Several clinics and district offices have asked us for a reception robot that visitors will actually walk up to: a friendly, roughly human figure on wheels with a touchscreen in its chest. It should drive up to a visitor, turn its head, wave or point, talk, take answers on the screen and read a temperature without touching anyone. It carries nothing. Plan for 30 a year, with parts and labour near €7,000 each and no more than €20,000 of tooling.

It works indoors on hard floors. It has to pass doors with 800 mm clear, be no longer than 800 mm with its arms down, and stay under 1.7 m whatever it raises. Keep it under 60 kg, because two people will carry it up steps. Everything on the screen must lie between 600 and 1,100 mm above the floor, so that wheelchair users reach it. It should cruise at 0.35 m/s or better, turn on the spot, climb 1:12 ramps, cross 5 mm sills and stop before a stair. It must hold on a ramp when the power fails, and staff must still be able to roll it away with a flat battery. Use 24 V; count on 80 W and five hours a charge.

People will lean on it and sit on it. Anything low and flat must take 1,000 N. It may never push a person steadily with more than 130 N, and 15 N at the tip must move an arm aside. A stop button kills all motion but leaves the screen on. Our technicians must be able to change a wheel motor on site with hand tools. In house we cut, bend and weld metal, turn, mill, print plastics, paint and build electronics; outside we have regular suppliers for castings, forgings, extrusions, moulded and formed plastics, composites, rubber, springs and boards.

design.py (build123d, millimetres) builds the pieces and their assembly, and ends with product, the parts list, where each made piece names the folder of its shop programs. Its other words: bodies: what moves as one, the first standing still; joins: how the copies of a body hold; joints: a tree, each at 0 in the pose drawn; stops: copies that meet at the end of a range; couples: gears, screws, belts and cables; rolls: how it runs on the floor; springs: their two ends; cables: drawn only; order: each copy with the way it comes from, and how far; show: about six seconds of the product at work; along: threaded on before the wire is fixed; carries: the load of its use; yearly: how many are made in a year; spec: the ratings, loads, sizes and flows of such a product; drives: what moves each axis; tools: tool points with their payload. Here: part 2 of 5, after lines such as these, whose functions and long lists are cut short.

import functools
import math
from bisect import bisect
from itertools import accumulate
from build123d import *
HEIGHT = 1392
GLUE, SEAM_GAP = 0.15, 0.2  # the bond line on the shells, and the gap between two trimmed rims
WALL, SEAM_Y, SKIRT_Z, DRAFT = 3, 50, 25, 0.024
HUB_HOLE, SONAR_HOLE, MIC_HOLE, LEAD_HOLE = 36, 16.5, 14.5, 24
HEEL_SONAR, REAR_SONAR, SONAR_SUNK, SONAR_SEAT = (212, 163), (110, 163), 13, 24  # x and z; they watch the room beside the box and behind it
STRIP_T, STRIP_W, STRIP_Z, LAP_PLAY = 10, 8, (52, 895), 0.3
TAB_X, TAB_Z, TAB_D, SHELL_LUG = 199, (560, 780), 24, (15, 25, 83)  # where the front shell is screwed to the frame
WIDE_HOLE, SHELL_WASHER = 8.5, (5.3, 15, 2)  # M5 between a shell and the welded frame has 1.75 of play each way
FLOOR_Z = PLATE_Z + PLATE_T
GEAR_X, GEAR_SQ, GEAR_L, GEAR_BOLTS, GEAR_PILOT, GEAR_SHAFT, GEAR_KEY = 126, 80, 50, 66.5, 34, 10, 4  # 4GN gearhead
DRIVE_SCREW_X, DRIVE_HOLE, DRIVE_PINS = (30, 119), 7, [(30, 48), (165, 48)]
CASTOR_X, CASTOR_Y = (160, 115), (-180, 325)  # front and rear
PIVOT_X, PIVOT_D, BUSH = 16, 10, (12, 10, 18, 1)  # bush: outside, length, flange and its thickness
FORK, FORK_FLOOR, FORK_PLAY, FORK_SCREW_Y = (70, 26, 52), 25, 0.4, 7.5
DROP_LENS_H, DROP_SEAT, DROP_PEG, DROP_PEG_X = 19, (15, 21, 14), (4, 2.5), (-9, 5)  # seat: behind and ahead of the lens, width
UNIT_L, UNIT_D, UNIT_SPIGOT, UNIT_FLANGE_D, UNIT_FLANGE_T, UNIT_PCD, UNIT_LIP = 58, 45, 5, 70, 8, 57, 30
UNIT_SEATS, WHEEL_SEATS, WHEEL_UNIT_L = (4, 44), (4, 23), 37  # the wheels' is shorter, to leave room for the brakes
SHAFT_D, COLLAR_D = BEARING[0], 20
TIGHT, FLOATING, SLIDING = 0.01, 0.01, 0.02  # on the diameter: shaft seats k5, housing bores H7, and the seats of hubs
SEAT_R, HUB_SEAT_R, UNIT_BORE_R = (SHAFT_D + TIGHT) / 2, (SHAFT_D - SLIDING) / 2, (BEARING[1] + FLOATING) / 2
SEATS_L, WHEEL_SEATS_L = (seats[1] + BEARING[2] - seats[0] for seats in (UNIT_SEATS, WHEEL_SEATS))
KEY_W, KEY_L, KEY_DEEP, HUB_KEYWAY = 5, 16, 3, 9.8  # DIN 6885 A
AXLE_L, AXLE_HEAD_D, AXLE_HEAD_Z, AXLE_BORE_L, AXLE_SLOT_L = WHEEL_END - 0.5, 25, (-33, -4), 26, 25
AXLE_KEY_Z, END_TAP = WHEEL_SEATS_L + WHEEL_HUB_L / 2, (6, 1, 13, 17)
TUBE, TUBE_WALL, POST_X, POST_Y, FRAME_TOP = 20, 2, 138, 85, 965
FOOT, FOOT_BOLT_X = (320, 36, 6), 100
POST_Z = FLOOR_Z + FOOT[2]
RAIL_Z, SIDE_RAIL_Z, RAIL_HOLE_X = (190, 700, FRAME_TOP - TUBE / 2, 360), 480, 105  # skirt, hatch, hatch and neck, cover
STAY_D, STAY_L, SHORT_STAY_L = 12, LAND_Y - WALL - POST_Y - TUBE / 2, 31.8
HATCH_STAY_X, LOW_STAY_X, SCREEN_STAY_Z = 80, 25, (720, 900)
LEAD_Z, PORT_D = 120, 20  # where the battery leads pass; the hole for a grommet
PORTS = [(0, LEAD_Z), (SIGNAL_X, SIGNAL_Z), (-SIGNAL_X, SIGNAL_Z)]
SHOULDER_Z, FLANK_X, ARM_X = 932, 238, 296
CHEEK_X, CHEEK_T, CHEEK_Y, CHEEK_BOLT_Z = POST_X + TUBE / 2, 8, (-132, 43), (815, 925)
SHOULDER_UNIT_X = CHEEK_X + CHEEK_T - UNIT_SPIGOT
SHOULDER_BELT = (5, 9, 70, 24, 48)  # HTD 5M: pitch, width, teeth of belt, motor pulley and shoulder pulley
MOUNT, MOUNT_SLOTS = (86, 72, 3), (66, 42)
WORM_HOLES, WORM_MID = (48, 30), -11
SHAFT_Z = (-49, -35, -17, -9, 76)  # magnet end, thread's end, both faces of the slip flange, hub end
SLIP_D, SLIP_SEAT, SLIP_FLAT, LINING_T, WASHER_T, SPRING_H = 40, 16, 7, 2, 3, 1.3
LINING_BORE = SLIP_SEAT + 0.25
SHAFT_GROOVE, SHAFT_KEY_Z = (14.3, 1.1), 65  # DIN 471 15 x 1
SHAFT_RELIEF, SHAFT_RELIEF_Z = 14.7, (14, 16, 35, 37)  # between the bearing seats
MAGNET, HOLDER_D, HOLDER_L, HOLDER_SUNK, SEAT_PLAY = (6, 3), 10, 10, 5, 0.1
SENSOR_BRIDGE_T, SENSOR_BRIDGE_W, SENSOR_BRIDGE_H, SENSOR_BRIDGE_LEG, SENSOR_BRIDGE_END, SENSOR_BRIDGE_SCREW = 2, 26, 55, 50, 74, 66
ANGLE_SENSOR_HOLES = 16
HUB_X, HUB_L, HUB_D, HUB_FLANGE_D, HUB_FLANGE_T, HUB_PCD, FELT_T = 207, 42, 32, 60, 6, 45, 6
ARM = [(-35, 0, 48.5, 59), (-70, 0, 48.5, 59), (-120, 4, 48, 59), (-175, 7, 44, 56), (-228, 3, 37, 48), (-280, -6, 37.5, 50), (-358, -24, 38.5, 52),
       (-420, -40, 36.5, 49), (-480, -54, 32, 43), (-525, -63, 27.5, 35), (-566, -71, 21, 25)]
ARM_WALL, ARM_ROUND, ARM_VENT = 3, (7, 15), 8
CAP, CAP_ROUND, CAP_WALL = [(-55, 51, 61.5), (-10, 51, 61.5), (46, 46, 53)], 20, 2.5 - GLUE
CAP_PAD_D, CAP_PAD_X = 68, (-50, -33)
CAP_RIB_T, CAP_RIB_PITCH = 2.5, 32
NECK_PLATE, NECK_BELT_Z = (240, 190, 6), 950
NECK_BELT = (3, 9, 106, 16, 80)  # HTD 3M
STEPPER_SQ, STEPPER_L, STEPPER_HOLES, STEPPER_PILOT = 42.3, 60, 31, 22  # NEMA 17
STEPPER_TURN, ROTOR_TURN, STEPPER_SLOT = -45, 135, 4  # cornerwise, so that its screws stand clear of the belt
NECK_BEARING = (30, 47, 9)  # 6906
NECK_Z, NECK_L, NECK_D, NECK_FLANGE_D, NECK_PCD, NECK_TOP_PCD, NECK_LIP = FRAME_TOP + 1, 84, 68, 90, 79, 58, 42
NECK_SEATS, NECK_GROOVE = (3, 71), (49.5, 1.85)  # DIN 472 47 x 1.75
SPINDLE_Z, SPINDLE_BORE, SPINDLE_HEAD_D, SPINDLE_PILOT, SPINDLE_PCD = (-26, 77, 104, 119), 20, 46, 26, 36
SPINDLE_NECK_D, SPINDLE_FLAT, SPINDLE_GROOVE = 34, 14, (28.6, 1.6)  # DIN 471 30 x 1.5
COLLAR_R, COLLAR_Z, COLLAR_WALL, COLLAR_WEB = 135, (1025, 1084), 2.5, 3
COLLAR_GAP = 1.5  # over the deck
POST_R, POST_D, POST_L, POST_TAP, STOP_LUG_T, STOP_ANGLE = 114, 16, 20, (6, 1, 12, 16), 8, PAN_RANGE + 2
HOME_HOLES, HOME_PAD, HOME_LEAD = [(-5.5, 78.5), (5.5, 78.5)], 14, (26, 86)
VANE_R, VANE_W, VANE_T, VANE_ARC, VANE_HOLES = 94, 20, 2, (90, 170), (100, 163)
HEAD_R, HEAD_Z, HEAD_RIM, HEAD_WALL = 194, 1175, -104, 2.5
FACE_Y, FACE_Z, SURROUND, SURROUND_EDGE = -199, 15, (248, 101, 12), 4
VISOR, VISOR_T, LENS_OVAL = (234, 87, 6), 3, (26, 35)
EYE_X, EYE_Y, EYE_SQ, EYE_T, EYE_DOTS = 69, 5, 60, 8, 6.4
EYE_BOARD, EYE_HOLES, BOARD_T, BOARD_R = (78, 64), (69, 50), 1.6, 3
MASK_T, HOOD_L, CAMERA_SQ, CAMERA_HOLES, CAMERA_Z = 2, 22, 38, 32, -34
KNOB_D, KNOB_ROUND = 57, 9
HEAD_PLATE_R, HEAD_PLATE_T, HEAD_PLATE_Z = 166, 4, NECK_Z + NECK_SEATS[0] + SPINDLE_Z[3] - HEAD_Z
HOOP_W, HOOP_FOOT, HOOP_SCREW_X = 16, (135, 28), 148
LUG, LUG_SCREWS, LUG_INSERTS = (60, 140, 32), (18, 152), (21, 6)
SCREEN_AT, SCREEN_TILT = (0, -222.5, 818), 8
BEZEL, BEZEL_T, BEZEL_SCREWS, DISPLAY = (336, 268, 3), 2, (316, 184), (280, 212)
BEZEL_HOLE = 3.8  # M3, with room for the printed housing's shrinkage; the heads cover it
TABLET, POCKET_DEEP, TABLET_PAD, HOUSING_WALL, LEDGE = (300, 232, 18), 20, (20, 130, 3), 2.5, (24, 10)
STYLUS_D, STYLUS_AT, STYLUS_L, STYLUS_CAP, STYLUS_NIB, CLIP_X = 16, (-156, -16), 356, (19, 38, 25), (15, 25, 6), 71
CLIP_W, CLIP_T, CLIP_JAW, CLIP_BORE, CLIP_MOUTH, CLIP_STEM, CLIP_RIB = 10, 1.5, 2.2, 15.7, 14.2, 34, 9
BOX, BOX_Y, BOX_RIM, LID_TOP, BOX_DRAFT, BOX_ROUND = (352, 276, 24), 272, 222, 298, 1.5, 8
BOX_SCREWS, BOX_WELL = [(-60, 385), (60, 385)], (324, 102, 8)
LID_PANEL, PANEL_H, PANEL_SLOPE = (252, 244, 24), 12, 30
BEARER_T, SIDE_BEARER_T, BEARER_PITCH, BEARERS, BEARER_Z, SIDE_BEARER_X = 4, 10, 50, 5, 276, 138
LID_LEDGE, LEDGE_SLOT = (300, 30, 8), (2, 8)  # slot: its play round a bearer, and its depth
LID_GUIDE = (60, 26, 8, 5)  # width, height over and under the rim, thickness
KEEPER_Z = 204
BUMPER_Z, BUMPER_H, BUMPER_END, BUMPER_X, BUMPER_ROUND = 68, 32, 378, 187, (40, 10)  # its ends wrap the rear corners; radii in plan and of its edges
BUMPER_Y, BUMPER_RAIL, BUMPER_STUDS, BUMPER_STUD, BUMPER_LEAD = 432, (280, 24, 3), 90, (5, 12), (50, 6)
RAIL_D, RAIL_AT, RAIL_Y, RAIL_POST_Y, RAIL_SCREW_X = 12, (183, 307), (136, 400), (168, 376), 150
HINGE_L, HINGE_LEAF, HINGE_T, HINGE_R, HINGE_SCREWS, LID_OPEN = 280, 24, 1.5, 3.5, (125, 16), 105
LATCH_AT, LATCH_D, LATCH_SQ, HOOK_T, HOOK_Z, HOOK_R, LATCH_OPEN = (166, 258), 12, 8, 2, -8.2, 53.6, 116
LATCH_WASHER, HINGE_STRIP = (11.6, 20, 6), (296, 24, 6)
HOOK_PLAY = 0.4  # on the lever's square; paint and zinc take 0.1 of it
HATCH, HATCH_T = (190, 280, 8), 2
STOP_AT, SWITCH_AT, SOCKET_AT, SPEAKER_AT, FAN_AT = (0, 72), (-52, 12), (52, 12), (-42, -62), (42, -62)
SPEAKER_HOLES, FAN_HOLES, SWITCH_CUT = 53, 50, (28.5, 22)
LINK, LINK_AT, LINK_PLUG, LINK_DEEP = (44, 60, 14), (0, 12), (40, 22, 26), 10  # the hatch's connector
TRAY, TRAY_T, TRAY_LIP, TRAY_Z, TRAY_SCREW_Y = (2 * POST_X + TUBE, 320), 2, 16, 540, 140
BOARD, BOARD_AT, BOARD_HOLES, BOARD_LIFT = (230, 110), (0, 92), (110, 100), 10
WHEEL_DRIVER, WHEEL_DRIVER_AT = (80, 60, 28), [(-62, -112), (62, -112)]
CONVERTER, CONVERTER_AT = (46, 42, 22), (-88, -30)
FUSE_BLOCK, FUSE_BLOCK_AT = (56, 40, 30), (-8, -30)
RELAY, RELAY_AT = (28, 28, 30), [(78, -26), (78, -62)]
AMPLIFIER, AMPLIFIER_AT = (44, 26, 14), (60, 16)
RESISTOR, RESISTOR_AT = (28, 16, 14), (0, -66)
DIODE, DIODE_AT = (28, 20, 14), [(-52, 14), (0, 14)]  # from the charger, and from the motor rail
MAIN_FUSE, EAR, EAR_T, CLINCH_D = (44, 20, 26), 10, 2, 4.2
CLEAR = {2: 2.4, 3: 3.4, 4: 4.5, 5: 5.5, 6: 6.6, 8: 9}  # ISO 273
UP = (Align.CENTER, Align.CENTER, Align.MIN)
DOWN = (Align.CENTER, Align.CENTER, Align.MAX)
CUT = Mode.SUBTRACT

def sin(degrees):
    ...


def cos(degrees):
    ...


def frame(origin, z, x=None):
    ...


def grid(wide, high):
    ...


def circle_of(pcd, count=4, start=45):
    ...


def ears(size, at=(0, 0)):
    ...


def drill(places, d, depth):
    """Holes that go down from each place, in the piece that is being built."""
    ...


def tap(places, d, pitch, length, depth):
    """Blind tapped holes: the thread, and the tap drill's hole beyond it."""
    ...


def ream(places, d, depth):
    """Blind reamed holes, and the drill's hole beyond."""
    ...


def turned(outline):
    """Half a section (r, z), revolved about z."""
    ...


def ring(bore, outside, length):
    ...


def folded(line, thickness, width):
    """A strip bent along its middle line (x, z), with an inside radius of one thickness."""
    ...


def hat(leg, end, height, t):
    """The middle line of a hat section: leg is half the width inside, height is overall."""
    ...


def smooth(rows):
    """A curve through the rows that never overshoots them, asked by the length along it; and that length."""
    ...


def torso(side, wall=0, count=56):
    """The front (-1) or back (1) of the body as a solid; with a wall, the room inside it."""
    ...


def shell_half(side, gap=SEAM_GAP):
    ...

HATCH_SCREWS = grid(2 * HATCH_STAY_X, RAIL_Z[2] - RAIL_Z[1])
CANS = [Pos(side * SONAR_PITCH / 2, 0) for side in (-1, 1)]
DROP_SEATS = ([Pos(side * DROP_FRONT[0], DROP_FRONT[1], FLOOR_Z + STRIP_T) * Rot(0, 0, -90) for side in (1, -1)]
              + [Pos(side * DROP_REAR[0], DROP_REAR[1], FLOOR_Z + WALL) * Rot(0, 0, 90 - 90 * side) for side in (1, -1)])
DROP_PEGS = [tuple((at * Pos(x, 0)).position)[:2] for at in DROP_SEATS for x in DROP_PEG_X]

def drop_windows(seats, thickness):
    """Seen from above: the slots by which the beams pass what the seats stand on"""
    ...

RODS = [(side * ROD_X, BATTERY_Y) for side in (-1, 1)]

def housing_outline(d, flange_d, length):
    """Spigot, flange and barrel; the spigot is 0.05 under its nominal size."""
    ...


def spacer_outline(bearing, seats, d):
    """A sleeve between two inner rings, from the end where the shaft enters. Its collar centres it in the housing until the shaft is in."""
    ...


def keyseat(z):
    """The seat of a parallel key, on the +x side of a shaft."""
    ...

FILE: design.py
AXLE_OUT = [(AXLE_HEAD_D / 2 - 0.5, AXLE_HEAD_Z[0]), (AXLE_HEAD_D / 2, AXLE_HEAD_Z[0] + 0.5), (AXLE_HEAD_D / 2, AXLE_HEAD_Z[1]), (COLLAR_D / 2, AXLE_HEAD_Z[1]),
            (COLLAR_D / 2, 0), (SEAT_R, 0), (SEAT_R, WHEEL_SEATS_L - 1), (HUB_SEAT_R, WHEEL_SEATS_L), (HUB_SEAT_R, AXLE_L - 0.8), (HUB_SEAT_R - 0.8, AXLE_L)]


def make_axle():
    """Its head takes the gearhead's shaft, whose key stands in the slot."""
    with BuildPart() as p:
        add(turned([(0, AXLE_HEAD_Z[0]), *AXLE_OUT, (0, AXLE_L)]))
        ream([frame((0, 0, AXLE_HEAD_Z[0]), (0, 0, -1))], GEAR_SHAFT, AXLE_BORE_L)
        with BuildSketch(Plane((0, 0, AXLE_HEAD_Z[0]), x_dir=(0, 0, 1), z_dir=(1, 0, 0))):
            SlotOverall(2 * AXLE_SLOT_L, GEAR_KEY)
        extrude(amount=AXLE_HEAD_D, mode=CUT)
        add(keyseat(AXLE_KEY_Z), mode=CUT)
        tap([(0, 0, AXLE_L)], *END_TAP)
    return p.part


# ---------------------------------------------------------------- Upright frame
POST_LENGTH, RAIL_LENGTH, SIDE_RAIL_LENGTH = FRAME_TOP - POST_Z, 2 * POST_X - TUBE, 2 * POST_Y - TUBE
POST_BOLTS = [frame((TUBE / 2, 0, z - POST_Z), (1, 0, 0)) for z in CHEEK_BOLT_Z]
POST_TRAY_BOLTS = [frame((0, -TUBE / 2, TRAY_Z + side * TRAY_SCREW_Y - POST_Z), (0, -1, 0)) for side in (-1, 1)]
RAIL_BOLTS = [frame((0, TUBE / 2, RAIL_LENGTH / 2 + side * RAIL_HOLE_X), (0, 1, 0)) for side in (-1, 1)]
SIDE_RAIL_VENT = frame((0, TUBE / 2, SIDE_RAIL_LENGTH / 2), (0, 1, 0))


def square_tube(length, wide=TUBE, high=TUBE):
    with BuildPart() as p:
        with BuildSketch():
            RectangleRounded(wide, high, TUBE_WALL + 0.5)
            RectangleRounded(wide - 2 * TUBE_WALL, high - 2 * TUBE_WALL, 0.5, mode=CUT)
        extrude(amount=length)
    return p.part


def make_post():
    with BuildPart() as p:
        add(square_tube(POST_LENGTH))
        drill(POST_BOLTS, CLEAR[6], TUBE)
        drill(POST_TRAY_BOLTS, CLEAR[4], TUBE)
    return p.part


def make_cross_rail():
    with BuildPart() as p:
        add(square_tube(RAIL_LENGTH))
        drill(RAIL_BOLTS, CLEAR[6], TUBE)
    return p.part


def make_side_rail():
    with BuildPart() as p:
        add(square_tube(SIDE_RAIL_LENGTH))
        drill([SIDE_RAIL_VENT], CLEAR[4], TUBE)
    return p.part


SHELL_LUG_HOLE = frame((SHELL_LUG[0] / 2, 0, TAB_X - POST_X + TUBE / 2), (1, 0, 0))


def make_shell_lug():
    """Welded across a rear post, it reaches out to a tab of the front shell."""
    with BuildPart() as p:
        add(square_tube(SHELL_LUG[2], *SHELL_LUG[:2]))
        drill([SHELL_LUG_HOLE], WIDE_HOLE, SHELL_LUG[0])
    return p.part


FOOT_THREADS = [(side * x, 0, FOOT[2]) for side in (-1, 1) for x in DRIVE_SCREW_X]


def make_foot_bar():
    """The drive plates are screwed to it, through the base plate; the welding jig holds it by the same threads."""
    with BuildPart() as p:
        with BuildSketch():
            RectangleRounded(FOOT[0], FOOT[1], 4)
            with GridLocations(2 * FOOT_BOLT_X, 0, 2, 1):
                Circle(CLEAR[8] / 2, mode=CUT)
        extrude(amount=FOOT[2])
        drill(FOOT_THREADS, 6, FOOT[2])
    return p.part


STAY_TAP = (5, 0.8, 12, 16)


def make_stay(length=STAY_L):
    with BuildPart() as p:
        Cylinder(STAY_D / 2, length, align=UP)
        tap([(0, 0, length)], *STAY_TAP)
    return p.part


def make_short_stay():
    return make_stay(SHORT_STAY_L)


TRAY_LINE = [(-TRAY[1] / 2, -TRAY_LIP), (-TRAY[1] / 2, -TRAY_T / 2), (TRAY[1] / 2, -TRAY_T / 2), (TRAY[1] / 2, -TRAY_LIP)]
BOARD_SCREWS = [(u * BOARD_HOLES[0], v * BOARD_HOLES[1] / 2) for u in (-1, 0, 1) for v in (-1, 1)]
TRAY_STANDOFFS = [(BOARD_AT[0] + u, BOARD_AT[1] + v) for u, v in BOARD_SCREWS]
TRAY_UNITS = [(WHEEL_DRIVER, WHEEL_DRIVER_AT), (CONVERTER, [CONVERTER_AT]), (FUSE_BLOCK, [FUSE_BLOCK_AT]), (RELAY, RELAY_AT), (AMPLIFIER, [AMPLIFIER_AT]),
              (RESISTOR, [RESISTOR_AT]), (DIODE, DIODE_AT)]
TRAY_EARS = [at for size, spots in TRAY_UNITS for spot in spots for at in ears(size, spot)]
TRAY_SCREWS = grid(2 * POST_X, 2 * TRAY_SCREW_Y)
TRAY_PORT_AT = [(-112, 22), (112, 22)]  # leads from the front shell come through here


def make_electronics_tray():
    with BuildPart() as p:
        add(folded(TRAY_LINE, TRAY_T, TRAY[0]), rotation=(0, 0, 90))
        for spots, d in ((TRAY_SCREWS, CLEAR[4]), (TRAY_STANDOFFS + TRAY_EARS, CLINCH_D), (TRAY_PORT_AT, PORT_D)):
            drill(spots, d, TRAY_T)
    return p.part


def board(size, holes):
    with BuildPart() as p:
        with BuildSketch():
            RectangleRounded(*size, BOARD_R)
            with Locations(*holes):
                Circle(1.6, mode=CUT)
        extrude(amount=BOARD_T)
    return p.part


def make_controller_board():
    return board(BOARD, BOARD_SCREWS)


HATCH_HOLES = [(x + u, y + v) for (x, y), pitch in ((SPEAKER_AT, SPEAKER_HOLES), (FAN_AT, FAN_HOLES)) for u, v in grid(pitch, pitch)] + ears(LINK, LINK_AT)


def make_hatch():
    with BuildPart() as p:
        with BuildSketch():
            RectangleRounded(*HATCH)
            for spots, d in ((HATCH_SCREWS, WIDE_HOLE), ([STOP_AT], 22.3), ([SOCKET_AT], 16.2), (HATCH_HOLES, CLEAR[3])):
                with Locations(*spots):
                    Circle(d / 2, mode=CUT)
            with Locations(SWITCH_AT):
                Rectangle(*SWITCH_CUT, mode=CUT)
            with Locations(SPEAKER_AT):
                for k in range(4):
                    with PolarLocations(8 * k, max(6 * k, 1)):
                        Circle(2.25, mode=CUT)
            for k in range(-3, 4):
                with Locations((FAN_AT[0], FAN_AT[1] + 7.5 * k)):
                    SlotOverall(round(2 * math.sqrt(28 ** 2 - (7.5 * k) ** 2)), 4.5, mode=CUT)
        extrude(amount=HATCH_T)
    return p.part


# ---------------------------------------------------------------- Belt drives
def belt_layout(pitch, width, teeth, small, large):
    """Pitch radii, centre distance, the lean of the runs, and the angle of a groove on each pulley."""
    r1, r2, centres = small * pitch / (2 * math.pi), large * pitch / (2 * math.pi), teeth * pitch / 4
    for _ in range(20):
        lean = math.asin((r1 - r2) / centres)
        centres = (teeth * pitch - r1 * (math.pi + 2 * lean) - r2 * (math.pi - 2 * lean)) / (2 * math.cos(lean))
    top = math.pi / 2 - lean
    return r1, r2, centres, lean, math.degrees(top + pitch / 2 / r1), math.degrees(top - (pitch / 2 - centres * math.cos(lean)) / r2)


SHOULDER_C, NECK_C = belt_layout(*SHOULDER_BELT)[2], belt_layout(*NECK_BELT)[2]

# ---------------------------------------------------------------- Shoulders
CHEEK_BOLTS = [(side * POST_Y, z - SHOULDER_Z) for side in (-1, 1) for z in CHEEK_BOLT_Z]
MOUNT_SCREWS = [(u, WORM_MID - SHOULDER_C + v) for u, v in grid(*MOUNT_SLOTS)]
SENSOR_BRIDGE_FEET = [(side * SENSOR_BRIDGE_SCREW, 0) for side in (-1, 1)]
SENSOR_BRIDGE_LINE = hat(SENSOR_BRIDGE_LEG, SENSOR_BRIDGE_END, SENSOR_BRIDGE_H, SENSOR_BRIDGE_T)
SENSOR_SCREWS = [(side * ANGLE_SENSOR_HOLES / 2, side * ANGLE_SENSOR_HOLES / 2) for side in (-1, 1)]
WORM_SCREWS = [(WORM_MID + u, v) for u, v in grid(*WORM_HOLES)]


def make_shoulder_plate():
    """One plate serves both sides, turned over; the gearmotor stands in its notch."""
    with BuildPart() as p:
        with BuildSketch() as s:
            with Locations((0, sum(CHEEK_Y) / 2)):
                Rectangle(2 * POST_Y + TUBE + 4, CHEEK_Y[1] - CHEEK_Y[0])
            with Locations((0, CHEEK_Y[0])):
                Rectangle(46, 2 * 74, mode=CUT)
            fillet(s.vertices(), 5)
            for spots, d in (([(0, 0)], UNIT_D + 0.3), (CHEEK_BOLTS, CLEAR[6]), (circle_of(UNIT_PCD), 5), (MOUNT_SCREWS + SENSOR_BRIDGE_FEET, 4)):
                with Locations(*spots):
                    Circle(d / 2, mode=CUT)
        extrude(amount=CHEEK_T)
    return p.part


def make_motor_mount():
    """Its slots tension the belt."""
    with BuildPart() as p:
        with BuildSketch():
            with Locations((WORM_MID, 0)):
                RectangleRounded(MOUNT[1], MOUNT[0], 5)
                with GridLocations(MOUNT_SLOTS[1], MOUNT_SLOTS[0], 2, 2):
                    SlotCenterToCenter(6, CLEAR[4], mode=CUT)
            Circle(7, mode=CUT)
            with Locations(*WORM_SCREWS):
                Circle(CLEAR[4] / 2, mode=CUT)
        extrude(amount=MOUNT[2])
    return p.part


SHAFT_OUT = [(SLIP_SEAT / 2 - 1.2, SHAFT_Z[0]), (SLIP_SEAT / 2 - 0.01, SHAFT_Z[0] + 1.2), (SLIP_SEAT / 2 - 0.01, SHAFT_Z[2]), (SLIP_D / 2, SHAFT_Z[2]), (SLIP_D / 2, SHAFT_Z[3]),
             (COLLAR_D / 2, SHAFT_Z[3]), (COLLAR_D / 2, 0), (SEAT_R, 0), (SEAT_R, SEATS_L - 1), (HUB_SEAT_R, SEATS_L), (HUB_SEAT_R, SHAFT_Z[4] - 0.8), (HUB_SEAT_R - 0.8, SHAFT_Z[4])]
SHAFT_WAIST = list(zip((SEAT_R, SHAFT_RELIEF / 2, SHAFT_RELIEF / 2, SEAT_R), SHAFT_RELIEF_Z))
SHAFT_FLAT_END, SHAFT_TAP = SHAFT_Z[1] + 1, frame((0, SHAFT_D / 2, SHAFT_KEY_Z), (0, 1, 0))


def make_shoulder_shaft():
    """A nut and a disc spring press the pulley between two linings against its flange: the slip hub, set to 5.4 N m.
    The arm carries no wire and has no hard stop: if it is forced, it slips, and it clears body and head all the way round."""
    with BuildPart() as p:
        add(turned([(0, SHAFT_Z[0]), *SHAFT_OUT[:8], *SHAFT_WAIST, *SHAFT_OUT[8:], (0, SHAFT_Z[4])]))
        drill([SHAFT_TAP], 5, SHAFT_D)
        with Locations((0, 0, SEATS_L)):
            add(ring(SHAFT_GROOVE[0], SHAFT_D + 2, SHAFT_GROOVE[1]), mode=CUT)
        add(keyseat(SHAFT_KEY_Z), mode=CUT)
        with Locations((SLIP_FLAT, 0, SHAFT_FLAT_END)):
            Box(5, SLIP_SEAT, 30, align=(Align.MIN, Align.CENTER, Align.MAX), mode=CUT)
        drill([frame((0, 0, SHAFT_Z[0]), (0, 0, -1))], HOLDER_D + SEAT_PLAY, HOLDER_SUNK)
    return p.part


def make_magnet_holder():
    """It keeps the magnet clear of the steel shaft, which would draw its field away from the sensor."""
    with BuildPart() as p:
        Cylinder(HOLDER_D / 2, HOLDER_L, align=UP)
        drill([(0, 0, HOLDER_L)], MAGNET[0] + SEAT_PLAY, MAGNET[1])
    return p.part


def make_slip_lining():
    return ring(LINING_BORE, SLIP_D, LINING_T)


def make_slip_washer():
    with BuildPart() as p:
        with BuildSketch():
            Circle(SLIP_D / 2)
            Circle(SLIP_SEAT / 2 + 0.1, mode=CUT)
            with Locations((SLIP_FLAT + 0.1, 0)):
                Rectangle(3, 12, align=(Align.MIN, Align.CENTER))
        extrude(amount=WASHER_T)
    return p.part


def make_sensor_bridge():
    with BuildPart() as p:
        add(folded(SENSOR_BRIDGE_LINE, SENSOR_BRIDGE_T, SENSOR_BRIDGE_W))
        drill([(*at, SENSOR_BRIDGE_T) for at in SENSOR_BRIDGE_FEET], CLEAR[4], SENSOR_BRIDGE_T)
        drill([(*at, SENSOR_BRIDGE_H) for at in SENSOR_SCREWS], CLEAR[3], SENSOR_BRIDGE_T)
    return p.part


HUB_OUT = [(11.5, 0), (12, 0.5), (12, 3), (HUB_D / 2 - 1, 3), (HUB_D / 2, 4), (HUB_D / 2, HUB_L - HUB_FLANGE_T), (HUB_FLANGE_D / 2, HUB_L - HUB_FLANGE_T),
           (HUB_FLANGE_D / 2, HUB_L - 0.5), (HUB_FLANGE_D / 2 - 0.5, HUB_L)]
HUB_IN, HUB_SINK = [(SHAFT_D / 2 + 0.5, 0), (SHAFT_D / 2, 0.5), (SHAFT_D / 2, HUB_L)], 11.2  # ISO 10642 M5
SHAFT_X = SHOULDER_UNIT_X + UNIT_SEATS[0]
HUB_CROSS, HUB_SUNK = frame((0, HUB_D / 2, SHAFT_X + SHAFT_KEY_Z - HUB_X), (0, 1, 0)), 1  # the cross screw, and how far its head lies under the barrel
HUB_SINKS = [frame((*at, HUB_L - HUB_FLANGE_T), (0, 0, -1)) for at in circle_of(HUB_PCD)]


def make_arm_hub():
    """The key turns it, and a countersunk screw through its wall into the shaft keeps it on."""
    with BuildPart() as p:
        add(turned(HUB_OUT + HUB_IN[::-1]))
        Box(HUB_KEYWAY, KEY_W, HUB_L, align=(Align.MIN, Align.CENTER, Align.MIN), mode=CUT)
        with Locations(HUB_CROSS):
            CounterSinkHole(CLEAR[5] / 2, HUB_SINK / 2 + HUB_SUNK, HUB_D / 2, counter_sink_angle=90)
        with Locations(*HUB_SINKS):
            CounterSinkHole(CLEAR[5] / 2, HUB_SINK / 2, HUB_FLANGE_T, counter_sink_angle=90)
    return p.part


def make_felt_ring():
    return ring(HUB_D + 0.2, HUB_FLANGE_D, FELT_T)


# ---------------------------------------------------------------- Arms
@functools.cache
def arm_body(wall=0):
    row, length = smooth(ARM)
    with BuildPart() as p:
        for k in range(44):
            z, y, half_x, half_y = row(wall + (length - 2 * wall) * k / 43)
            with BuildSketch(Plane.XY.offset(z)):
                with Locations((0, y)):
                    Ellipse(half_y - wall, half_x - wall, rotation=90)
        loft()
        for end, radius in zip((-1, 0), ARM_ROUND):
            fillet(p.faces().filter_by(GeomType.PLANE).sort_by(Axis.Z)[end].edges(), radius - wall)
    return p.part


def make_arm():
    with BuildPart() as p:
        add(arm_body())
        add(arm_body(ARM_WALL), mode=CUT)
        drill([(0, 0, ARM[0][0] + 1)], ARM_VENT, 10)  # vent, under the cap
    return p.part


CAP_INSERTS = [frame((HUB_X + HUB_L - ARM_X, u, v), (-1, 0, 0)) for u, v in circle_of(HUB_PCD)]


def cap_body(wall=0):
    with BuildPart() as p:
        for k, (z, half_x, half_y) in enumerate(CAP):
            with BuildSketch(Plane.XY.offset(z + wall * (-1, 0, -1)[k])):
                Ellipse(half_y - wall, half_x - wall, rotation=90)
        loft(ruled=True)
        fillet(p.faces().sort_by(Axis.Z)[-1].edges(), CAP_ROUND - wall)
    return p.part


def make_shoulder_cap():
    """It joins the arm to the hub; the pad on its -x side faces the body. The arm's neck is sanded to fit it, and bonded in up to the ribs."""
    with BuildPart() as p:
        with Locations((0, 0, ARM[0][0] + GLUE)), GridLocations(0, CAP_RIB_PITCH, 1, 2):
            Box(2 * CAP[0][1], CAP_RIB_T, 100, align=UP)
        add(cap_body(CAP_WALL / 2), mode=Mode.INTERSECT)
        add(cap_body() - cap_body(CAP_WALL))
        with BuildSketch(Plane.YZ.offset(CAP_PAD_X[0])):
            Circle(CAP_PAD_D / 2)
        extrude(amount=CAP_PAD_X[1] - CAP_PAD_X[0])
        drill([frame((CAP_PAD_X[0] - 2, 0, 0), (-1, 0, 0))], HUB_FLANGE_D + 0.4, HUB_X + HUB_L - ARM_X - CAP_PAD_X[0] + 2)
        drill([frame((CAP_PAD_X[0], 0, 0), (-1, 0, 0))], 26, 30)
        drill(CAP_INSERTS, 6, 11.5)
    return p.part


# ---------------------------------------------------------------- Neck
NECK_BOLTS = grid(2 * RAIL_HOLE_X, 2 * POST_Y)
STEPPER_SCREWS = grid(STEPPER_HOLES, STEPPER_HOLES)
STEPPER_SLOTS = circle_of(STEPPER_HOLES * math.sqrt(2), start=45 + STEPPER_TURN)
NECK_PORT_AT = (35, 55)


def make_neck_plate():
    with BuildPart() as p:
        with BuildSketch():
            RectangleRounded(NECK_PLATE[0], NECK_PLATE[1], 6)
            for spots, d in (([(0, 0)], NECK_D + 0.3), (NECK_BOLTS, CLEAR[6]), (circle_of(NECK_PCD), 4), ([NECK_PORT_AT], PORT_D)):
                with Locations(*spots):
                    Circle(d / 2, mode=CUT)
            with Locations((NECK_C, 0)):  # slots that tension the belt
                SlotCenterToCenter(STEPPER_SLOT, STEPPER_PILOT + 0.3, mode=CUT)
                with Locations(*STEPPER_SLOTS):
                    SlotCenterToCenter(STEPPER_SLOT, CLEAR[4], mode=CUT)
        extrude(amount=NECK_PLATE[2])
    return p.part


NECK_OUT = housing_outline(NECK_D, NECK_FLANGE_D, NECK_L)
SPINDLE_R, NECK_PULLEY_R, NECK_BORE_R = (NECK_BEARING[0] + TIGHT) / 2, (NECK_BEARING[0] - SLIDING) / 2, (NECK_BEARING[1] + FLOATING) / 2
NECK_IN = [(NECK_LIP / 2, 0), (NECK_LIP / 2, NECK_SEATS[0]), (NECK_BORE_R, NECK_SEATS[0]), (NECK_BORE_R, NECK_L - 0.8), (NECK_BORE_R + 0.8, NECK_L)]
NECK_CLIP_Z, NECK_TOP_TAP = NECK_SEATS[1] + NECK_BEARING[2], (4, 0.7, 9, 12)


def make_neck_housing():
    with BuildPart() as p:
        add(turned(NECK_OUT + NECK_IN[::-1]))
        drill([(0, 0, NECK_CLIP_Z + NECK_GROOVE[1])], *NECK_GROOVE)
        drill([(*at, UNIT_SPIGOT + UNIT_FLANGE_T) for at in circle_of(NECK_PCD)], CLEAR[4], UNIT_FLANGE_T)
        tap([(*at, NECK_L) for at in circle_of(NECK_TOP_PCD)], *NECK_TOP_TAP)
    return p.part


SPINDLE_SPACER = spacer_outline(NECK_BEARING, NECK_SEATS, SPINDLE_NECK_D)


def make_spindle_spacer():
    return turned(SPINDLE_SPACER)


SPINDLE_TOP, SPINDLE_SEAT_Z = SPINDLE_Z[3] + 2.5, SPINDLE_Z[1] - NECK_BEARING[2] - 1  # only the upper bearing's seat is tight
SPINDLE_OUT = [(NECK_PULLEY_R - 0.8, SPINDLE_Z[0]), (NECK_PULLEY_R, SPINDLE_Z[0] + 0.8), (NECK_PULLEY_R, SPINDLE_SEAT_Z - 1), (SPINDLE_R, SPINDLE_SEAT_Z), (SPINDLE_R, SPINDLE_Z[1]),
               (SPINDLE_NECK_D / 2, SPINDLE_Z[1]), (SPINDLE_NECK_D / 2, SPINDLE_Z[2]), (SPINDLE_HEAD_D / 2, SPINDLE_Z[2]),
               (SPINDLE_HEAD_D / 2, SPINDLE_Z[3]), (SPINDLE_PILOT / 2, SPINDLE_Z[3]), (SPINDLE_PILOT / 2, SPINDLE_TOP - 0.5), (SPINDLE_PILOT / 2 - 0.5, SPINDLE_TOP)]
SPINDLE_TAP, SPINDLE_FLAT_Z = (4, 0.7, 9, 12), (-14, -4)

def make_neck_spindle():
    """Hollow, for the head's cables"""
    with BuildPart() as p:
        add(turned([(SPINDLE_BORE / 2, SPINDLE_Z[0]), *SPINDLE_OUT, (SPINDLE_BORE / 2, SPINDLE_TOP)]))
        with Locations((0, 0, -SPINDLE_GROOVE[1])):
            add(ring(SPINDLE_GROOVE[0], 32, SPINDLE_GROOVE[1]), mode=CUT)
        with Locations((-SPINDLE_FLAT, 0, SPINDLE_FLAT_Z[0])):
            Box(5, 30, SPINDLE_FLAT_Z[1] - SPINDLE_FLAT_Z[0], align=(Align.MAX, Align.CENTER, Align.MIN), mode=CUT)
        tap([(*at, SPINDLE_Z[3]) for at in circle_of(SPINDLE_PCD)], *SPINDLE_TAP)
    return p.part


WEB_Z = NECK_Z + NECK_L


def make_neck_collar():
    """Its foot follows the deck, and runs level at the back, where the cover slides out. The head's stop post swings between its two lugs."""
    seam = shell_half(1, 0).faces().filter_by(GeomType.PLANE).sort_by(Axis.Y)[0]
    with BuildPart() as p:
        with Locations((0, 0, COLLAR_Z[0])):
            add(ring(2 * (COLLAR_R - COLLAR_WALL), 2 * COLLAR_R, COLLAR_Z[1] - COLLAR_Z[0]))
        add(Pos(0, 0, COLLAR_GAP) * shell_half(-1, 0), mode=CUT)
        extrude(Pos(0, 0, COLLAR_GAP) * seam, amount=COLLAR_R, dir=(0, 1, 0), mode=CUT)
        with BuildSketch(Plane.XY.offset(WEB_Z)):
            Circle(COLLAR_R - 1)
            Circle(SPINDLE_HEAD_D / 2 + 1.5, mode=CUT)
            with Locations(*circle_of(196, 6, 210)[:3]):
                Circle(24, mode=CUT)
            with Locations(*circle_of(NECK_TOP_PCD)):
                Circle(CLEAR[4] / 2, mode=CUT)
            with Locations(HOME_LEAD):
                Circle(4, mode=CUT)
        extrude(amount=COLLAR_WEB)
        with Locations(*[Rot(0, 0, -side * STOP_ANGLE) * Pos(side * (POST_D + STOP_LUG_T) / 2, COLLAR_R - COLLAR_WALL + 0.3, WEB_Z) for side in (-1, 1)]):
            Box(STOP_LUG_T, 40, COLLAR_Z[1] - WEB_Z, align=(Align.CENTER, Align.MAX, Align.MIN))
        with Locations((0, HOME_HOLES[0][1] + 8, WEB_Z + COLLAR_WEB)):
            Box(20, 28, HOME_PAD, align=UP)
        drill([(*at, WEB_Z + COLLAR_WEB + HOME_PAD) for at in HOME_HOLES], 2.4, 10)
    return p.part


VANE_SCREWS = [(VANE_R * cos(turn), VANE_R * sin(turn)) for turn in VANE_HOLES]


def make_home_vane():
    """Steel. It covers the home switch whenever the head is turned to its right, so the switch tells on which side home lies; its edge is home"""
    with BuildPart() as p:
        with BuildSketch():
            Circle(VANE_R + VANE_W / 2)
            Circle(VANE_R - VANE_W / 2, mode=CUT)
            Polygon((0, 0), *[(2 * VANE_R * cos(turn), 2 * VANE_R * sin(turn)) for turn in VANE_ARC], align=None, mode=Mode.INTERSECT)
        extrude(amount=VANE_T)
        drill([(*at, VANE_T) for at in VANE_SCREWS], 3, VANE_T)
    return p.part


def make_stop_post():
    with BuildPart() as p:
        Cylinder(POST_D / 2, POST_L, align=UP)
        tap([(0, 0, POST_L)], *POST_TAP)
    return p.part


# ---------------------------------------------------------------- Head
FACE = frame((0, FACE_Y, FACE_Z), (0, -1, 0), (1, 0, 0))
HEAD_IN = HEAD_R - HEAD_WALL
CROWN = Pos(0, 0, HEAD_R + 1)  # the knob's stud passes through the seam
LUG_WAYS = [Rot(0, 0, side * LUG_INSERTS[1]) * Rot(-90 - LUG_INSERTS[0], 0, 0) for side in (-1, 1)]
DECK_TOP = HEAD_PLATE_Z + HEAD_PLATE_T
HOOP_FEET, HOOP_CROWN = [frame((side * HOOP_SCREW_X, DECK_TOP, STRIP_T / 2), (0, -1, 0)) for side in (-1, 1)], frame((0, HEAD_IN, STRIP_T / 2), (0, 1, 0))
HEAD_PLATE_SCREWS = [(side * HOOP_SCREW_X, 0) for side in (-1, 1)] + grid(2 * LUG_SCREWS[0], 2 * LUG_SCREWS[1])


def ball(radius):
    return Solid.make_sphere(radius).rotate(Axis.Z, 90)


def face_body(wall=0):
    """The ball with the visor's raised surround."""
    with BuildPart() as surround:
        with BuildSketch(Plane(FACE).offset(-wall)):
            RectangleRounded(SURROUND[0] - 2 * wall, SURROUND[1] - 2 * wall, SURROUND[2] - wall)
        extrude(amount=-80, taper=-4)
        fillet(surround.faces().sort_by(Axis.Y)[0].edges(), SURROUND_EDGE - wall)
    return ball(HEAD_R - wall) + surround.part


def visor_opening():
    with BuildSketch() as s:
        RectangleRounded(VISOR[0] + 0.6, VISOR[1] + 0.6, VISOR[2] + 0.3)
    return s.sketch


def make_head_front():
    with BuildPart() as p:
        add(face_body())
        add(face_body(HEAD_WALL), mode=CUT)
        split(bisect_by=Plane.XZ.offset(SEAM_GAP / 2))
        split(bisect_by=Plane.XY.offset(HEAD_RIM))
        extrude(FACE * visor_opening(), amount=6, both=True, mode=CUT)
        drill([CROWN], 5, 6)
    return p.part


def make_head_back():
    with BuildPart() as p:
        add(ball(HEAD_R).rotate(Axis.Z, 180))
        add(ball(HEAD_IN).rotate(Axis.Z, 180), mode=CUT)
        split(bisect_by=Plane.XZ.offset(-SEAM_GAP / 2), keep=Keep.BOTTOM)
        split(bisect_by=Plane.XY.offset(HEAD_RIM))
        drill([CROWN], 5, 6)
        drill([way * Pos(0, 0, HEAD_R + 1) for way in LUG_WAYS], CLEAR[4], 6)
    return p.part


def make_head_hoop():
    """Bonded half into the front of the head; the back slides over the other half"""
    with BuildPart() as p:
        with BuildSketch() as s:
            Circle(HEAD_IN - GLUE)
            Circle(HEAD_IN - HOOP_W, mode=CUT)
            with BuildSketch() as feet:
                with Locations((0, DECK_TOP)):
                    Rectangle(2 * HEAD_R, HOOP_FOOT[1], align=(Align.CENTER, Align.MIN))
                    Rectangle(2 * HOOP_FOOT[0], HOOP_FOOT[1], align=(Align.CENTER, Align.MIN), mode=CUT)
                Circle(HEAD_IN - 2, mode=Mode.INTERSECT)
            split(bisect_by=Plane((0, DECK_TOP, 0), z_dir=(0, 1, 0)))
        extrude(amount=STRIP_T)
        drill(HOOP_FEET, 2.8, 16)
        drill([HOOP_CROWN], 5, HOOP_W + 1)
    return p.part


def make_head_lug():
    with BuildPart() as p:
        with Locations((0, LUG[1], DECK_TOP)):
            Box(LUG[0], 60, LUG[2], align=(Align.CENTER, Align.MIN, Align.MIN))
        add(ball(HEAD_IN - 0.15).rotate(Axis.Z, 180), mode=Mode.INTERSECT)
        drill([way * Pos(0, 0, HEAD_IN) for way in LUG_WAYS], 5, 10)
        drill([frame((side * LUG_SCREWS[0], LUG_SCREWS[1], DECK_TOP), (0, 0, -1)) for side in (-1, 1)], 2.8, 16)
    return p.part


def make_head_plate():
    with BuildPart() as p:
        with BuildSketch():
            Circle(HEAD_PLATE_R)
            for spots, d in (([(0, 0)], SPINDLE_PILOT + 0.3), (circle_of(SPINDLE_PCD), CLEAR[4]), ([(0, POST_R)], CLEAR[6]), (HEAD_PLATE_SCREWS, 4),
                             (VANE_SCREWS, CLEAR[3]), (circle_of(196), 70)):
                with Locations(*spots):
                    Circle(d / 2, mode=CUT)
        extrude(amount=HEAD_PLATE_T)
    return p.part


def make_crown_knob():
    """Screwed down last, it holds both halves of the head at the crown."""
    with BuildPart() as p:
        with Locations((0, 0, HEIGHT - HEAD_Z)):
            Cylinder(KNOB_D / 2, 30, align=DOWN)
        fillet(p.faces().sort_by(Axis.Z)[-1].edges(), KNOB_ROUND)
        add(ball(HEAD_R + 0.1), mode=CUT)
        drill([(0, 0, HEAD_R + 12)], 5, 15)
    return p.part


def make_visor():
    with BuildPart() as p:
        with BuildSketch():
            RectangleRounded(*VISOR)
            SlotOverall(2 * LENS_OVAL[1], 2 * LENS_OVAL[0], rotation=90, mode=CUT)
        extrude(amount=VISOR_T)
    return p.part


MASK_Z = -HEAD_WALL - GLUE
EYE_Z = MASK_Z - MASK_T - 0.4 - EYE_T
EYES = [(side * EYE_X, EYE_Y) for side in (1, -1)]
EYE_SCREWS = [(x + u, y + v) for x, y in EYES for u, v in grid(*EYE_HOLES)]
CAMERA_SCREWS = [(side * CAMERA_HOLES / 2, side * CAMERA_HOLES / 2) for side in (-1, 1)]


def make_face_bracket():
    """The black mask behind the visor, with the lens hood, and bosses for the eyes and the camera."""
    with BuildPart() as p:
        with BuildSketch(Plane.XY.offset(MASK_Z)):
            RectangleRounded(VISOR[0] + 6, VISOR[1] + 6, VISOR[2] + 3)
            with Locations(*EYES):
                Circle(EYE_SQ / 2, mode=CUT)
        extrude(amount=-MASK_T)
        for wall, mode in ((2, Mode.ADD), (0, CUT)):
            for z, wide, high in ((MASK_Z, *LENS_OVAL), (MASK_Z - HOOD_L, 12, 14)):
                with BuildSketch(Plane.XY.offset(z)):
                    SlotOverall(2 * (high + wall), 2 * (wide + wall), rotation=90)
            loft(mode=mode)
        with Locations((0, 0, MASK_Z - HOOD_L)):
            Box(CAMERA_SQ + 2, CAMERA_SQ + 2, 2.5, align=DOWN)
            Cylinder(7.5, 2.5, align=DOWN, mode=CUT)
        for spots, top, foot, d in ((EYE_SCREWS, MASK_Z - MASK_T, EYE_Z, 2.4), (grid(CAMERA_HOLES, CAMERA_HOLES), MASK_Z - HOOD_L, CAMERA_Z, 1.8)):
            with Locations(*[(*at, top) for at in spots]):
                Cylinder(3.5, top - foot, align=DOWN)
            drill([frame((*at, foot), (0, 0, -1)) for at in spots], d, top - foot)
    return p.part


def make_eye_board():
    return board(EYE_BOARD, grid(*EYE_HOLES))


# ---------------------------------------------------------------- Screen and stylus
SCREEN = frame(SCREEN_AT, (0, -cos(SCREEN_TILT), sin(SCREEN_TILT)), (1, 0, 0))
LEG_Y, LEG_FLOOR, LEG_BORE = -POST_Y - TUBE / 2 - STAY_L, 5, SHELL_WASHER[1] + WIDE_HOLE - 5
SCREEN_LEGS = [frame((side * POST_X, LEG_Y, z), (0, -1, 0)) for side in (-1, 1) for z in SCREEN_STAY_Z]


def make_bezel():
    with BuildPart() as p:
        with BuildSketch():
            RectangleRounded(*BEZEL)
            RectangleRounded(*DISPLAY, 8, mode=CUT)
            with GridLocations(*BEZEL_SCREWS, 2, 2):
                Circle(BEZEL_HOLE / 2, mode=CUT)
        extrude(amount=BEZEL_T)
    return p.part


def make_screen_housing():
    rim, seat, legs = -BEZEL_T, -BEZEL_T - POCKET_DEEP, [SCREEN.inverse() * leg for leg in SCREEN_LEGS]
    with BuildPart() as p:
        with BuildSketch(Plane.XY.offset(rim)):
            RectangleRounded(*BEZEL)
        extrude(amount=-80)
        with Locations((0, 0, rim - HOUSING_WALL)):
            Box(BEZEL[0] - 2 * HOUSING_WALL, BEZEL[1] - 2 * HOUSING_WALL, 90, align=DOWN, mode=CUT)
        add(SCREEN.inverse() * Pos(0, -0.3, 0) * torso(-1), mode=CUT)
        with Locations((0, 0, rim)):  # the tablet's pocket, bosses and legs
            Box(TABLET[0] + 1 + 2 * HOUSING_WALL, TABLET[1] + 1 + 2 * HOUSING_WALL, POCKET_DEEP + 3, align=DOWN)
            with GridLocations(*BEZEL_SCREWS, 2, 2):
                Box(15, 10, 9, align=DOWN)
        with Locations(*[(side * CLIP_X, -BEZEL[1] / 2 + 1, rim) for side in (-1, 1)]):
            Box(CLIP_W + 6, 15, POCKET_DEEP + 2, align=(Align.CENTER, Align.MIN, Align.MAX))
        for leg in legs:
            with Locations(leg):
                Cylinder(LEG_BORE / 2 + HOUSING_WALL, (seat - leg.position.Z) / cos(SCREEN_TILT) + 2, align=UP)
        with Locations((0, 0, seat)):
            Box(TABLET[0] + 1, TABLET[1] + 1, 30, align=UP, mode=CUT)
            Box(TABLET[0] - 2 * LEDGE[0], TABLET[1] - 2 * LEDGE[1], 10, align=DOWN, mode=CUT)
        drill([leg * Pos(0, 0, LEG_FLOOR + 65) for leg in legs], LEG_BORE, 65)
        drill([leg * Pos(0, 0, LEG_FLOOR) for leg in legs], WIDE_HOLE, LEG_FLOOR)
        drill([(*at, rim) for at in grid(*BEZEL_SCREWS)], 4, 7)
        with Locations(*[(side * CLIP_X, *STYLUS_AT) for side in (-1, 1)]):
            for wide, deep in ((CLIP_W, CLIP_T), (CLIP_T, CLIP_RIB)):
                Box(wide + 2 * GLUE, CLIP_STEM, deep + 2 * GLUE, align=(Align.CENTER, Align.MIN, Align.CENTER), mode=CUT)
    return p.part


def make_tablet_pad():
    """Squeezed by a third, it presses the tablet against the bezel"""
    with BuildPart() as p:
        with BuildSketch():
            RectangleRounded(*TABLET_PAD[:2], 3)
        extrude(amount=TABLET_PAD[2])
    return p.part


def make_stylus_clip():
    """Its jaws are drawn closer than the rod, and spring open."""
    with BuildPart() as p:
        with BuildSketch(Plane.YZ):
            Circle(CLIP_BORE / 2 + CLIP_JAW)
            Rectangle(CLIP_STEM, CLIP_T, align=(Align.MIN, Align.CENTER))
            Circle(CLIP_BORE / 2, mode=CUT)
            Polygon((0, -CLIP_MOUTH / 2), (0, CLIP_MOUTH / 2), (-3, CLIP_MOUTH / 2), (-12, CLIP_MOUTH / 2 + 4), (-12, -CLIP_MOUTH / 2 - 4), (-3, -CLIP_MOUTH / 2), align=None, mode=CUT)
        extrude(amount=CLIP_W / 2, both=True)
        with BuildSketch(Plane.YZ):
            Rectangle(CLIP_STEM, CLIP_RIB, align=(Align.MIN, Align.CENTER))
            Circle((CLIP_BORE + CLIP_JAW) / 2, mode=CUT)
        extrude(amount=CLIP_T / 2, both=True)
    return p.part


STYLUS_SEAT, STYLUS_ROD_L = STYLUS_D + 0.25, STYLUS_L - STYLUS_NIB[1] - 2 * (STYLUS_CAP[1] - STYLUS_CAP[2])
STYLUS_CAP_OUT = [(STYLUS_CAP[0] / 2 - 2, 0), (STYLUS_CAP[0] / 2, 2), (STYLUS_CAP[0] / 2, STYLUS_CAP[1] - 0.5), (STYLUS_CAP[0] / 2 - 0.5, STYLUS_CAP[1])]
STYLUS_NIB_OUT = [(STYLUS_NIB[2] / 2 - 0.5, -10), (STYLUS_NIB[2] / 2 - 0.05, -9.5), (STYLUS_NIB[2] / 2 - 0.05, 0), (STYLUS_NIB[0] / 2, 0), (STYLUS_NIB[0] / 2, 10), (1, STYLUS_NIB[1])]


def make_stylus_rod():
    with BuildPart() as p:
        Cylinder(STYLUS_D / 2, STYLUS_ROD_L, align=UP)
    return p.part


def make_stylus_cap():
    with BuildPart() as p:
        add(turned([(STYLUS_NIB[2] / 2, 0), *STYLUS_CAP_OUT, (STYLUS_NIB[2] / 2, STYLUS_CAP[1])]))
        drill([(0, 0, STYLUS_CAP[1])], STYLUS_SEAT, STYLUS_CAP[2])
    return p.part


def make_stylus_nib():
    return turned([(0, -10), *STYLUS_NIB_OUT, (0, STYLUS_NIB[1])])


# ---------------------------------------------------------------- Rear box: tub and lid are drawn about the middle of their rim
BOX_AT = Pos(0, BOX_Y, BOX_RIM)
TUB_DEEP, LID_DEEP = BOX_RIM - FLOOR_Z, LID_TOP - BOX_RIM


def box_body(depth, wall=0):
    """A drafted pan that runs 10 past its rim; it hangs down (depth < 0) or stands up."""
    way, lean = math.copysign(1, depth), math.tan(math.radians(BOX_DRAFT))
    with BuildPart() as p:
        for z in (-10, abs(depth) - wall):
            with BuildSketch(Plane.XY.offset(way * z)):
                RectangleRounded(BOX[0] - 2 * (wall + z * lean), BOX[1] - 2 * (wall + z * lean), BOX[2] - wall - z * lean)
        loft(ruled=True)
        fillet(p.faces().sort_by(Axis.Z)[-1 if way > 0 else 0].edges(), BOX_ROUND - wall)
    return p.part


def on_wall(heading, along, z):
    """A place on the outside of the box: the wall that faces heading (0 is +x), so far along it, at height z above the floor; its z points out."""
    reach, lean = BOX[heading % 180 // 90] / 2, math.copysign(BOX_DRAFT, z - BOX_RIM)
    return Rot(0, 0, heading) * frame((reach, along, 0), (cos(lean), 0, sin(lean)), (0, 1, 0)) * Pos(0, (z - BOX_RIM) / cos(lean), 0)


BUMPER, BUMPER_PORT = on_wall(90, 0, BUMPER_Z), on_wall(90, BUMPER_LEAD[0], BUMPER_Z)
BUMPER_HOLES, REARS = [BUMPER * Pos(k * BUMPER_STUDS, 0) for k in (-1, 0, 1)], [on_wall(90, side * REAR_SONAR[0], REAR_SONAR[1]) for side in (-1, 1)]
HINGE_HOLES = [[on_wall(90, k * HINGE_SCREWS[0], BOX_RIM + way * HINGE_SCREWS[1]) for k in (-1, 0, 1)] for way in (-1, 1)]
LATCH, KEEPER = on_wall(180, BOX_Y - LATCH_AT[0], LATCH_AT[1]), on_wall(180, BOX_Y - LATCH_AT[0], KEEPER_Z)
GROMMETS, LEDGES = [on_wall(270, *at) for at in PORTS], [on_wall(heading, 0, BEARER_Z) for heading in (90, 270)]
BEARER_X = [BEARER_PITCH * (k - (BEARERS - 1) / 2) for k in range(BEARERS)] + [SIDE_BEARER_X, -SIDE_BEARER_X]
LID_GUIDES = [on_wall(heading, 0, BOX_RIM + SEAM_GAP) for heading in (0, 180, 270)]
RAIL_SCREWS = [(side * RAIL_SCREW_X, y - BOX_Y) for side in (1, -1) for y in RAIL_POST_Y]
TUB_HOLES = [(BUMPER_HOLES, CLEAR[5]), ([BUMPER_PORT], BUMPER_LEAD[1]), ([at * can for at in REARS for can in CANS], SONAR_HOLE), (HINGE_HOLES[0], CLEAR[4]), (GROMMETS, PORT_D),
             *[([frame((x, y - BOX_Y, -TUB_DEEP), (0, 0, -1)) for x, y in spots], d) for spots, d in ((RODS, CLEAR[8]), (BOX_SCREWS, CLEAR[6]), (DROP_PEGS[4:], DROP_PEG[0]))]]
LID_HOLES = [(HINGE_HOLES[1], CLEAR[4]), ([LATCH], LATCH_D + 0.5), ([Pos(*at, LID_DEEP) for at in RAIL_SCREWS], 4)]


def tub_well():
    """The rear castors' bridge stands in this opening of the floor"""
    with BuildSketch() as s:
        with Locations((0, CASTOR_Y[1] - BOX_Y)):
            RectangleRounded(*BOX_WELL)
    return s.sketch


def tub_windows():
    return Pos(0, -BOX_Y) * drop_windows(DROP_SEATS[2:], WALL)


def make_box_tub():
    with BuildPart() as p:
        add(box_body(-TUB_DEEP))
        split(bisect_by=Plane.XY.offset(-SEAM_GAP / 2), keep=Keep.BOTTOM)
        add(box_body(-TUB_DEEP, WALL), mode=CUT)
        extrude(Plane.XY.offset(-TUB_DEEP) * (tub_well() + tub_windows()), amount=WALL + 1, mode=CUT)
        for places, d in TUB_HOLES:
            drill([at * Pos(0, 0, 1) for at in places], d, WALL + 2)
    return p.part


def lid_body(wall=0):
    """The pan with its raised panel."""
    inset, run = wall * math.tan(math.radians(45 - PANEL_SLOPE / 2)), PANEL_H * math.tan(math.radians(PANEL_SLOPE))
    with BuildPart() as p:
        add(box_body(LID_DEEP, wall))
        for z, step in ((0, inset), (PANEL_H, inset + run)):
            with BuildSketch(Plane.XY.offset(LID_DEEP - wall + z)):
                RectangleRounded(LID_PANEL[0] - 2 * step, LID_PANEL[1] - 2 * step, LID_PANEL[2] - step)
        loft(ruled=True)
        fillet(p.faces().sort_by(Axis.Z)[-1].edges(), BOX_ROUND - wall)
    return p.part


def make_box_lid():
    with BuildPart() as p:
        add(lid_body())
        split(bisect_by=Plane.XY.offset(SEAM_GAP / 2))
        add(lid_body(WALL), mode=CUT)
        for places, d in LID_HOLES:
            drill([at * Pos(0, 0, 1) for at in places], d, WALL + 2)
    return p.part


def make_lid_bearer(raised=True, thick=BEARER_T):
    """Five stand on edge from wall to wall, their ends on the ledges, and the lid's top is bedded on them in elastic glue.
    Under a heel of 1000 N the panel sags by 1.2, and its ABS stays under 20 MPa"""
    low, flat, end, panel = BEARER_Z - BOX_RIM, LID_DEEP - WALL - GLUE, BOX[1] / 2 - 2 * WALL, LID_PANEL[1] / 2 - WALL
    half = [(end, low), (end, flat - 5), (end - 5, flat)] + ([(panel, flat), (panel - 9, flat + PANEL_H)] if raised else [])
    with BuildPart() as p:
        with BuildSketch():
            Polygon(*half, *[(-y, z) for y, z in half[::-1]], align=None)
        extrude(amount=thick / 2, both=True)
    return p.part


def make_side_bearer():
    """It carries the lid between panel and rail"""
    return make_lid_bearer(raised=False, thick=SIDE_BEARER_T)


def make_lid_ledge():
    """Cemented to the lid's front or rear wall, which stands on the tub's rim; the bearers stand on the floors of its slots"""
    with BuildPart() as p:
        with BuildSketch():
            with Locations((0, LEDGE_SLOT[1])):
                RectangleRounded(*LID_LEDGE[:2], 3, align=(Align.CENTER, Align.MAX))
            for spots, thick in ((BEARER_X[:BEARERS], BEARER_T), (BEARER_X[BEARERS:], SIDE_BEARER_T)):
                with Locations(*[(x, 0) for x in spots]):
                    Rectangle(thick + LEDGE_SLOT[0], LEDGE_SLOT[1], align=(Align.CENTER, Align.MIN), mode=CUT)
        extrude(amount=LID_LEDGE[2])
    return p.part


def make_lid_guide():
    """Bonded inside the lid, it reaches into the tub and keeps rim on rim"""
    wide, above, below, thick = LID_GUIDE
    with BuildPart() as p:
        with BuildSketch(Plane.YZ):
            Polygon((above, 0), (1, 0), (0, -0.5), (-below, -2.5), (-below, -thick), (above, -thick), align=None)
        extrude(amount=wide / 2, both=True)
    return p.part


def make_lid_rail():
    with BuildPart() as p:
        Cylinder(RAIL_D / 2, RAIL_Y[1] - RAIL_Y[0], align=UP)
    return p.part


def make_rail_post():
    eye = (RAIL_AT[0] - RAIL_SCREW_X, RAIL_AT[1] - LID_TOP)
    with BuildPart() as p:
        with BuildSketch(Plane.XZ):
            Polygon((-10, 0), (eye[0], 0), (eye[0], 2 * eye[1]), (-5, 13), (-10, 8), align=None)
            with Locations(eye):
                Circle(eye[1])
                Circle(RAIL_D / 2 + 0.15, mode=CUT)
        extrude(amount=6, both=True)
        drill([frame((0, 0, 0), (0, 0, -1))], 2.8, 11.5)
    return p.part


def make_latch_lever():
    """Its journal turns in the lid's wall, and its square carries the hook."""
    with BuildPart() as p:
        with BuildSketch(Plane.XY.offset(0.2)):
            SlotArc(ThreePointArc((0, 0), (20, 14), (30, 36)), 8)
            Circle(8.5)
            with Locations((27, 36)):
                SlotOverall(26, 8)
        extrude(amount=7)
        with Locations((0, 0, HOOK_Z)):
            Cylinder(LATCH_D / 2, 1 - HOOK_Z, align=UP)
            Box(LATCH_SQ, LATCH_SQ, HOOK_T - 0.1, align=DOWN)
        drill([frame((0, 0, HOOK_Z - HOOK_T), (0, 0, -1))], 2.8, 14)
    return p.part


def make_latch_washer():
    """Rubber of 40 Shore A, squeezed by 0.6 between hook and wall: with about 400 N mm it keeps the lever where it is set"""
    return ring(*LATCH_WASHER)


def make_latch_hook():
    with BuildPart() as p:
        with BuildSketch() as s:
            with Locations((0, 11)):
                Rectangle(22, HOOK_R + 22, align=(Align.CENTER, Align.MAX))
            fillet(s.vertices(), 4)
            with Locations((0, -HOOK_R)):  # its mouth flares, as a lead-in
                Circle(4.3, mode=CUT)
                Polygon((0, -4.3), (12, -4.3), (12, 6.5), (0, 4.3), align=None, mode=CUT)
            Rectangle(LATCH_SQ + HOOK_PLAY, LATCH_SQ + HOOK_PLAY, mode=CUT)
        extrude(amount=HOOK_T)
    return p.part


def make_latch_keeper():
    """Bonded in with the lid shut and the hook on it, which sets its place"""
    with BuildPart() as p:
        with BuildSketch():
            RectangleRounded(16, 20, 3)
        extrude(amount=-2)
        Cylinder(4, 10, align=DOWN)
    return p.part


def make_hinge_strip():
    """Bonded behind the wall, it takes the hinge's screws"""
    with BuildPart() as p:
        with BuildSketch():
            RectangleRounded(*HINGE_STRIP[:2], 3)
            with GridLocations(HINGE_SCREWS[0], 0, 3, 1):
                Circle(2, mode=CUT)
        extrude(amount=HINGE_STRIP[2])
    return p.part


# ---------------------------------------------------------------- Standard parts
def keyed(outline, across_flats, top, depth):
    """A turned screw with a hexagon socket."""
    with BuildPart() as p:
        add(turned(outline))
        with BuildSketch(Plane.XY.offset(top)):
            RegularPolygon(across_flats / 2, 6, major_radius=False)
        extrude(amount=-depth, mode=CUT)
    return p.part


def shank(d, length):
    return [(0, -length), (0.38 * d, -length), (d / 2, 0.12 * d - length)]


def cap_screw(d, length):  # ISO 4762
    r, key = {3: (2.75, 2.5), 4: (3.5, 3), 5: (4.25, 4), 6: (5, 5), 8: (6.5, 6)}[d]
    return keyed([*shank(d, length), (d / 2, 0), (r, 0), (r, 0.9 * d), (r - 0.08 * d, d), (0, d)], key, d, 0.55 * d)


def button_screw(d, length):  # ISO 7380
    k, (r, key) = 0.55 * d, {3: (2.85, 2), 4: (3.8, 2.5), 5: (4.75, 3), 6: (5.25, 4)}[d]
    return keyed([*shank(d, length), (d / 2, 0), (r, 0), (r, 0.15 * k), (0.75 * r, 0.65 * k), (0.42 * r, k), (0, k)], key, k, 0.6 * k)


def sunk_screw(d, length):  # ISO 10642
    return keyed([*shank(d, length), (d / 2, -0.62 * d), (1.12 * d, 0), (0, 0)], 0.6 * d, 0, 0.44 * d)


def set_screw(d, length):  # ISO 4026
    return keyed([*shank(d, length), (d / 2, 0), (0, 0)], d / 2, 0, min(0.6 * d, length / 2))


def make_pivot_screw():  # ISO 7379, 10 x 70, M8; the shoulder's end is the origin
    r, length = PIVOT_D / 2, FORK[0]
    return keyed([*shank(8, 13), (4, -2.8), (3.1, -2.8), (3.1, 0), (r - 0.3, 0), (r, 0.3), (r, length), (8, length), (8, length + 6.4), (7.4, length + 7), (0, length + 7)], 5, length + 7, 4.2)


def make_pivot_bush():
    bore, (r, length, flange, t) = PIVOT_D / 2 + 0.025, (BUSH[0] / 2, BUSH[1], BUSH[2] / 2, BUSH[3])
    return turned([(bore, t - length), (r - 0.3, t - length), (r, t - length + 0.8), (r, 0), (flange, 0), (flange, t), (bore + 0.3, t), (bore, t - 0.3)])


def threaded_rod(d, length):
    return turned([*shank(d, length), (d / 2, 0), (0, 0)])


def tapping_screw(d, length):
    r, k = 0.95 * d, 0.83 * d
    with BuildPart() as p:
        add(turned([(0, -length), (0.1 * d, -length), (d / 2, 0.8 * d - length), (d / 2, 0), (r, 0), (r, 0.58 * k), (0.66 * r, k), (0, k)]))
        with Locations((0, 0, k)), PolarLocations(0, 2, angular_range=180):
            Box(d, 0.2 * d, k, mode=CUT)
    return p.part
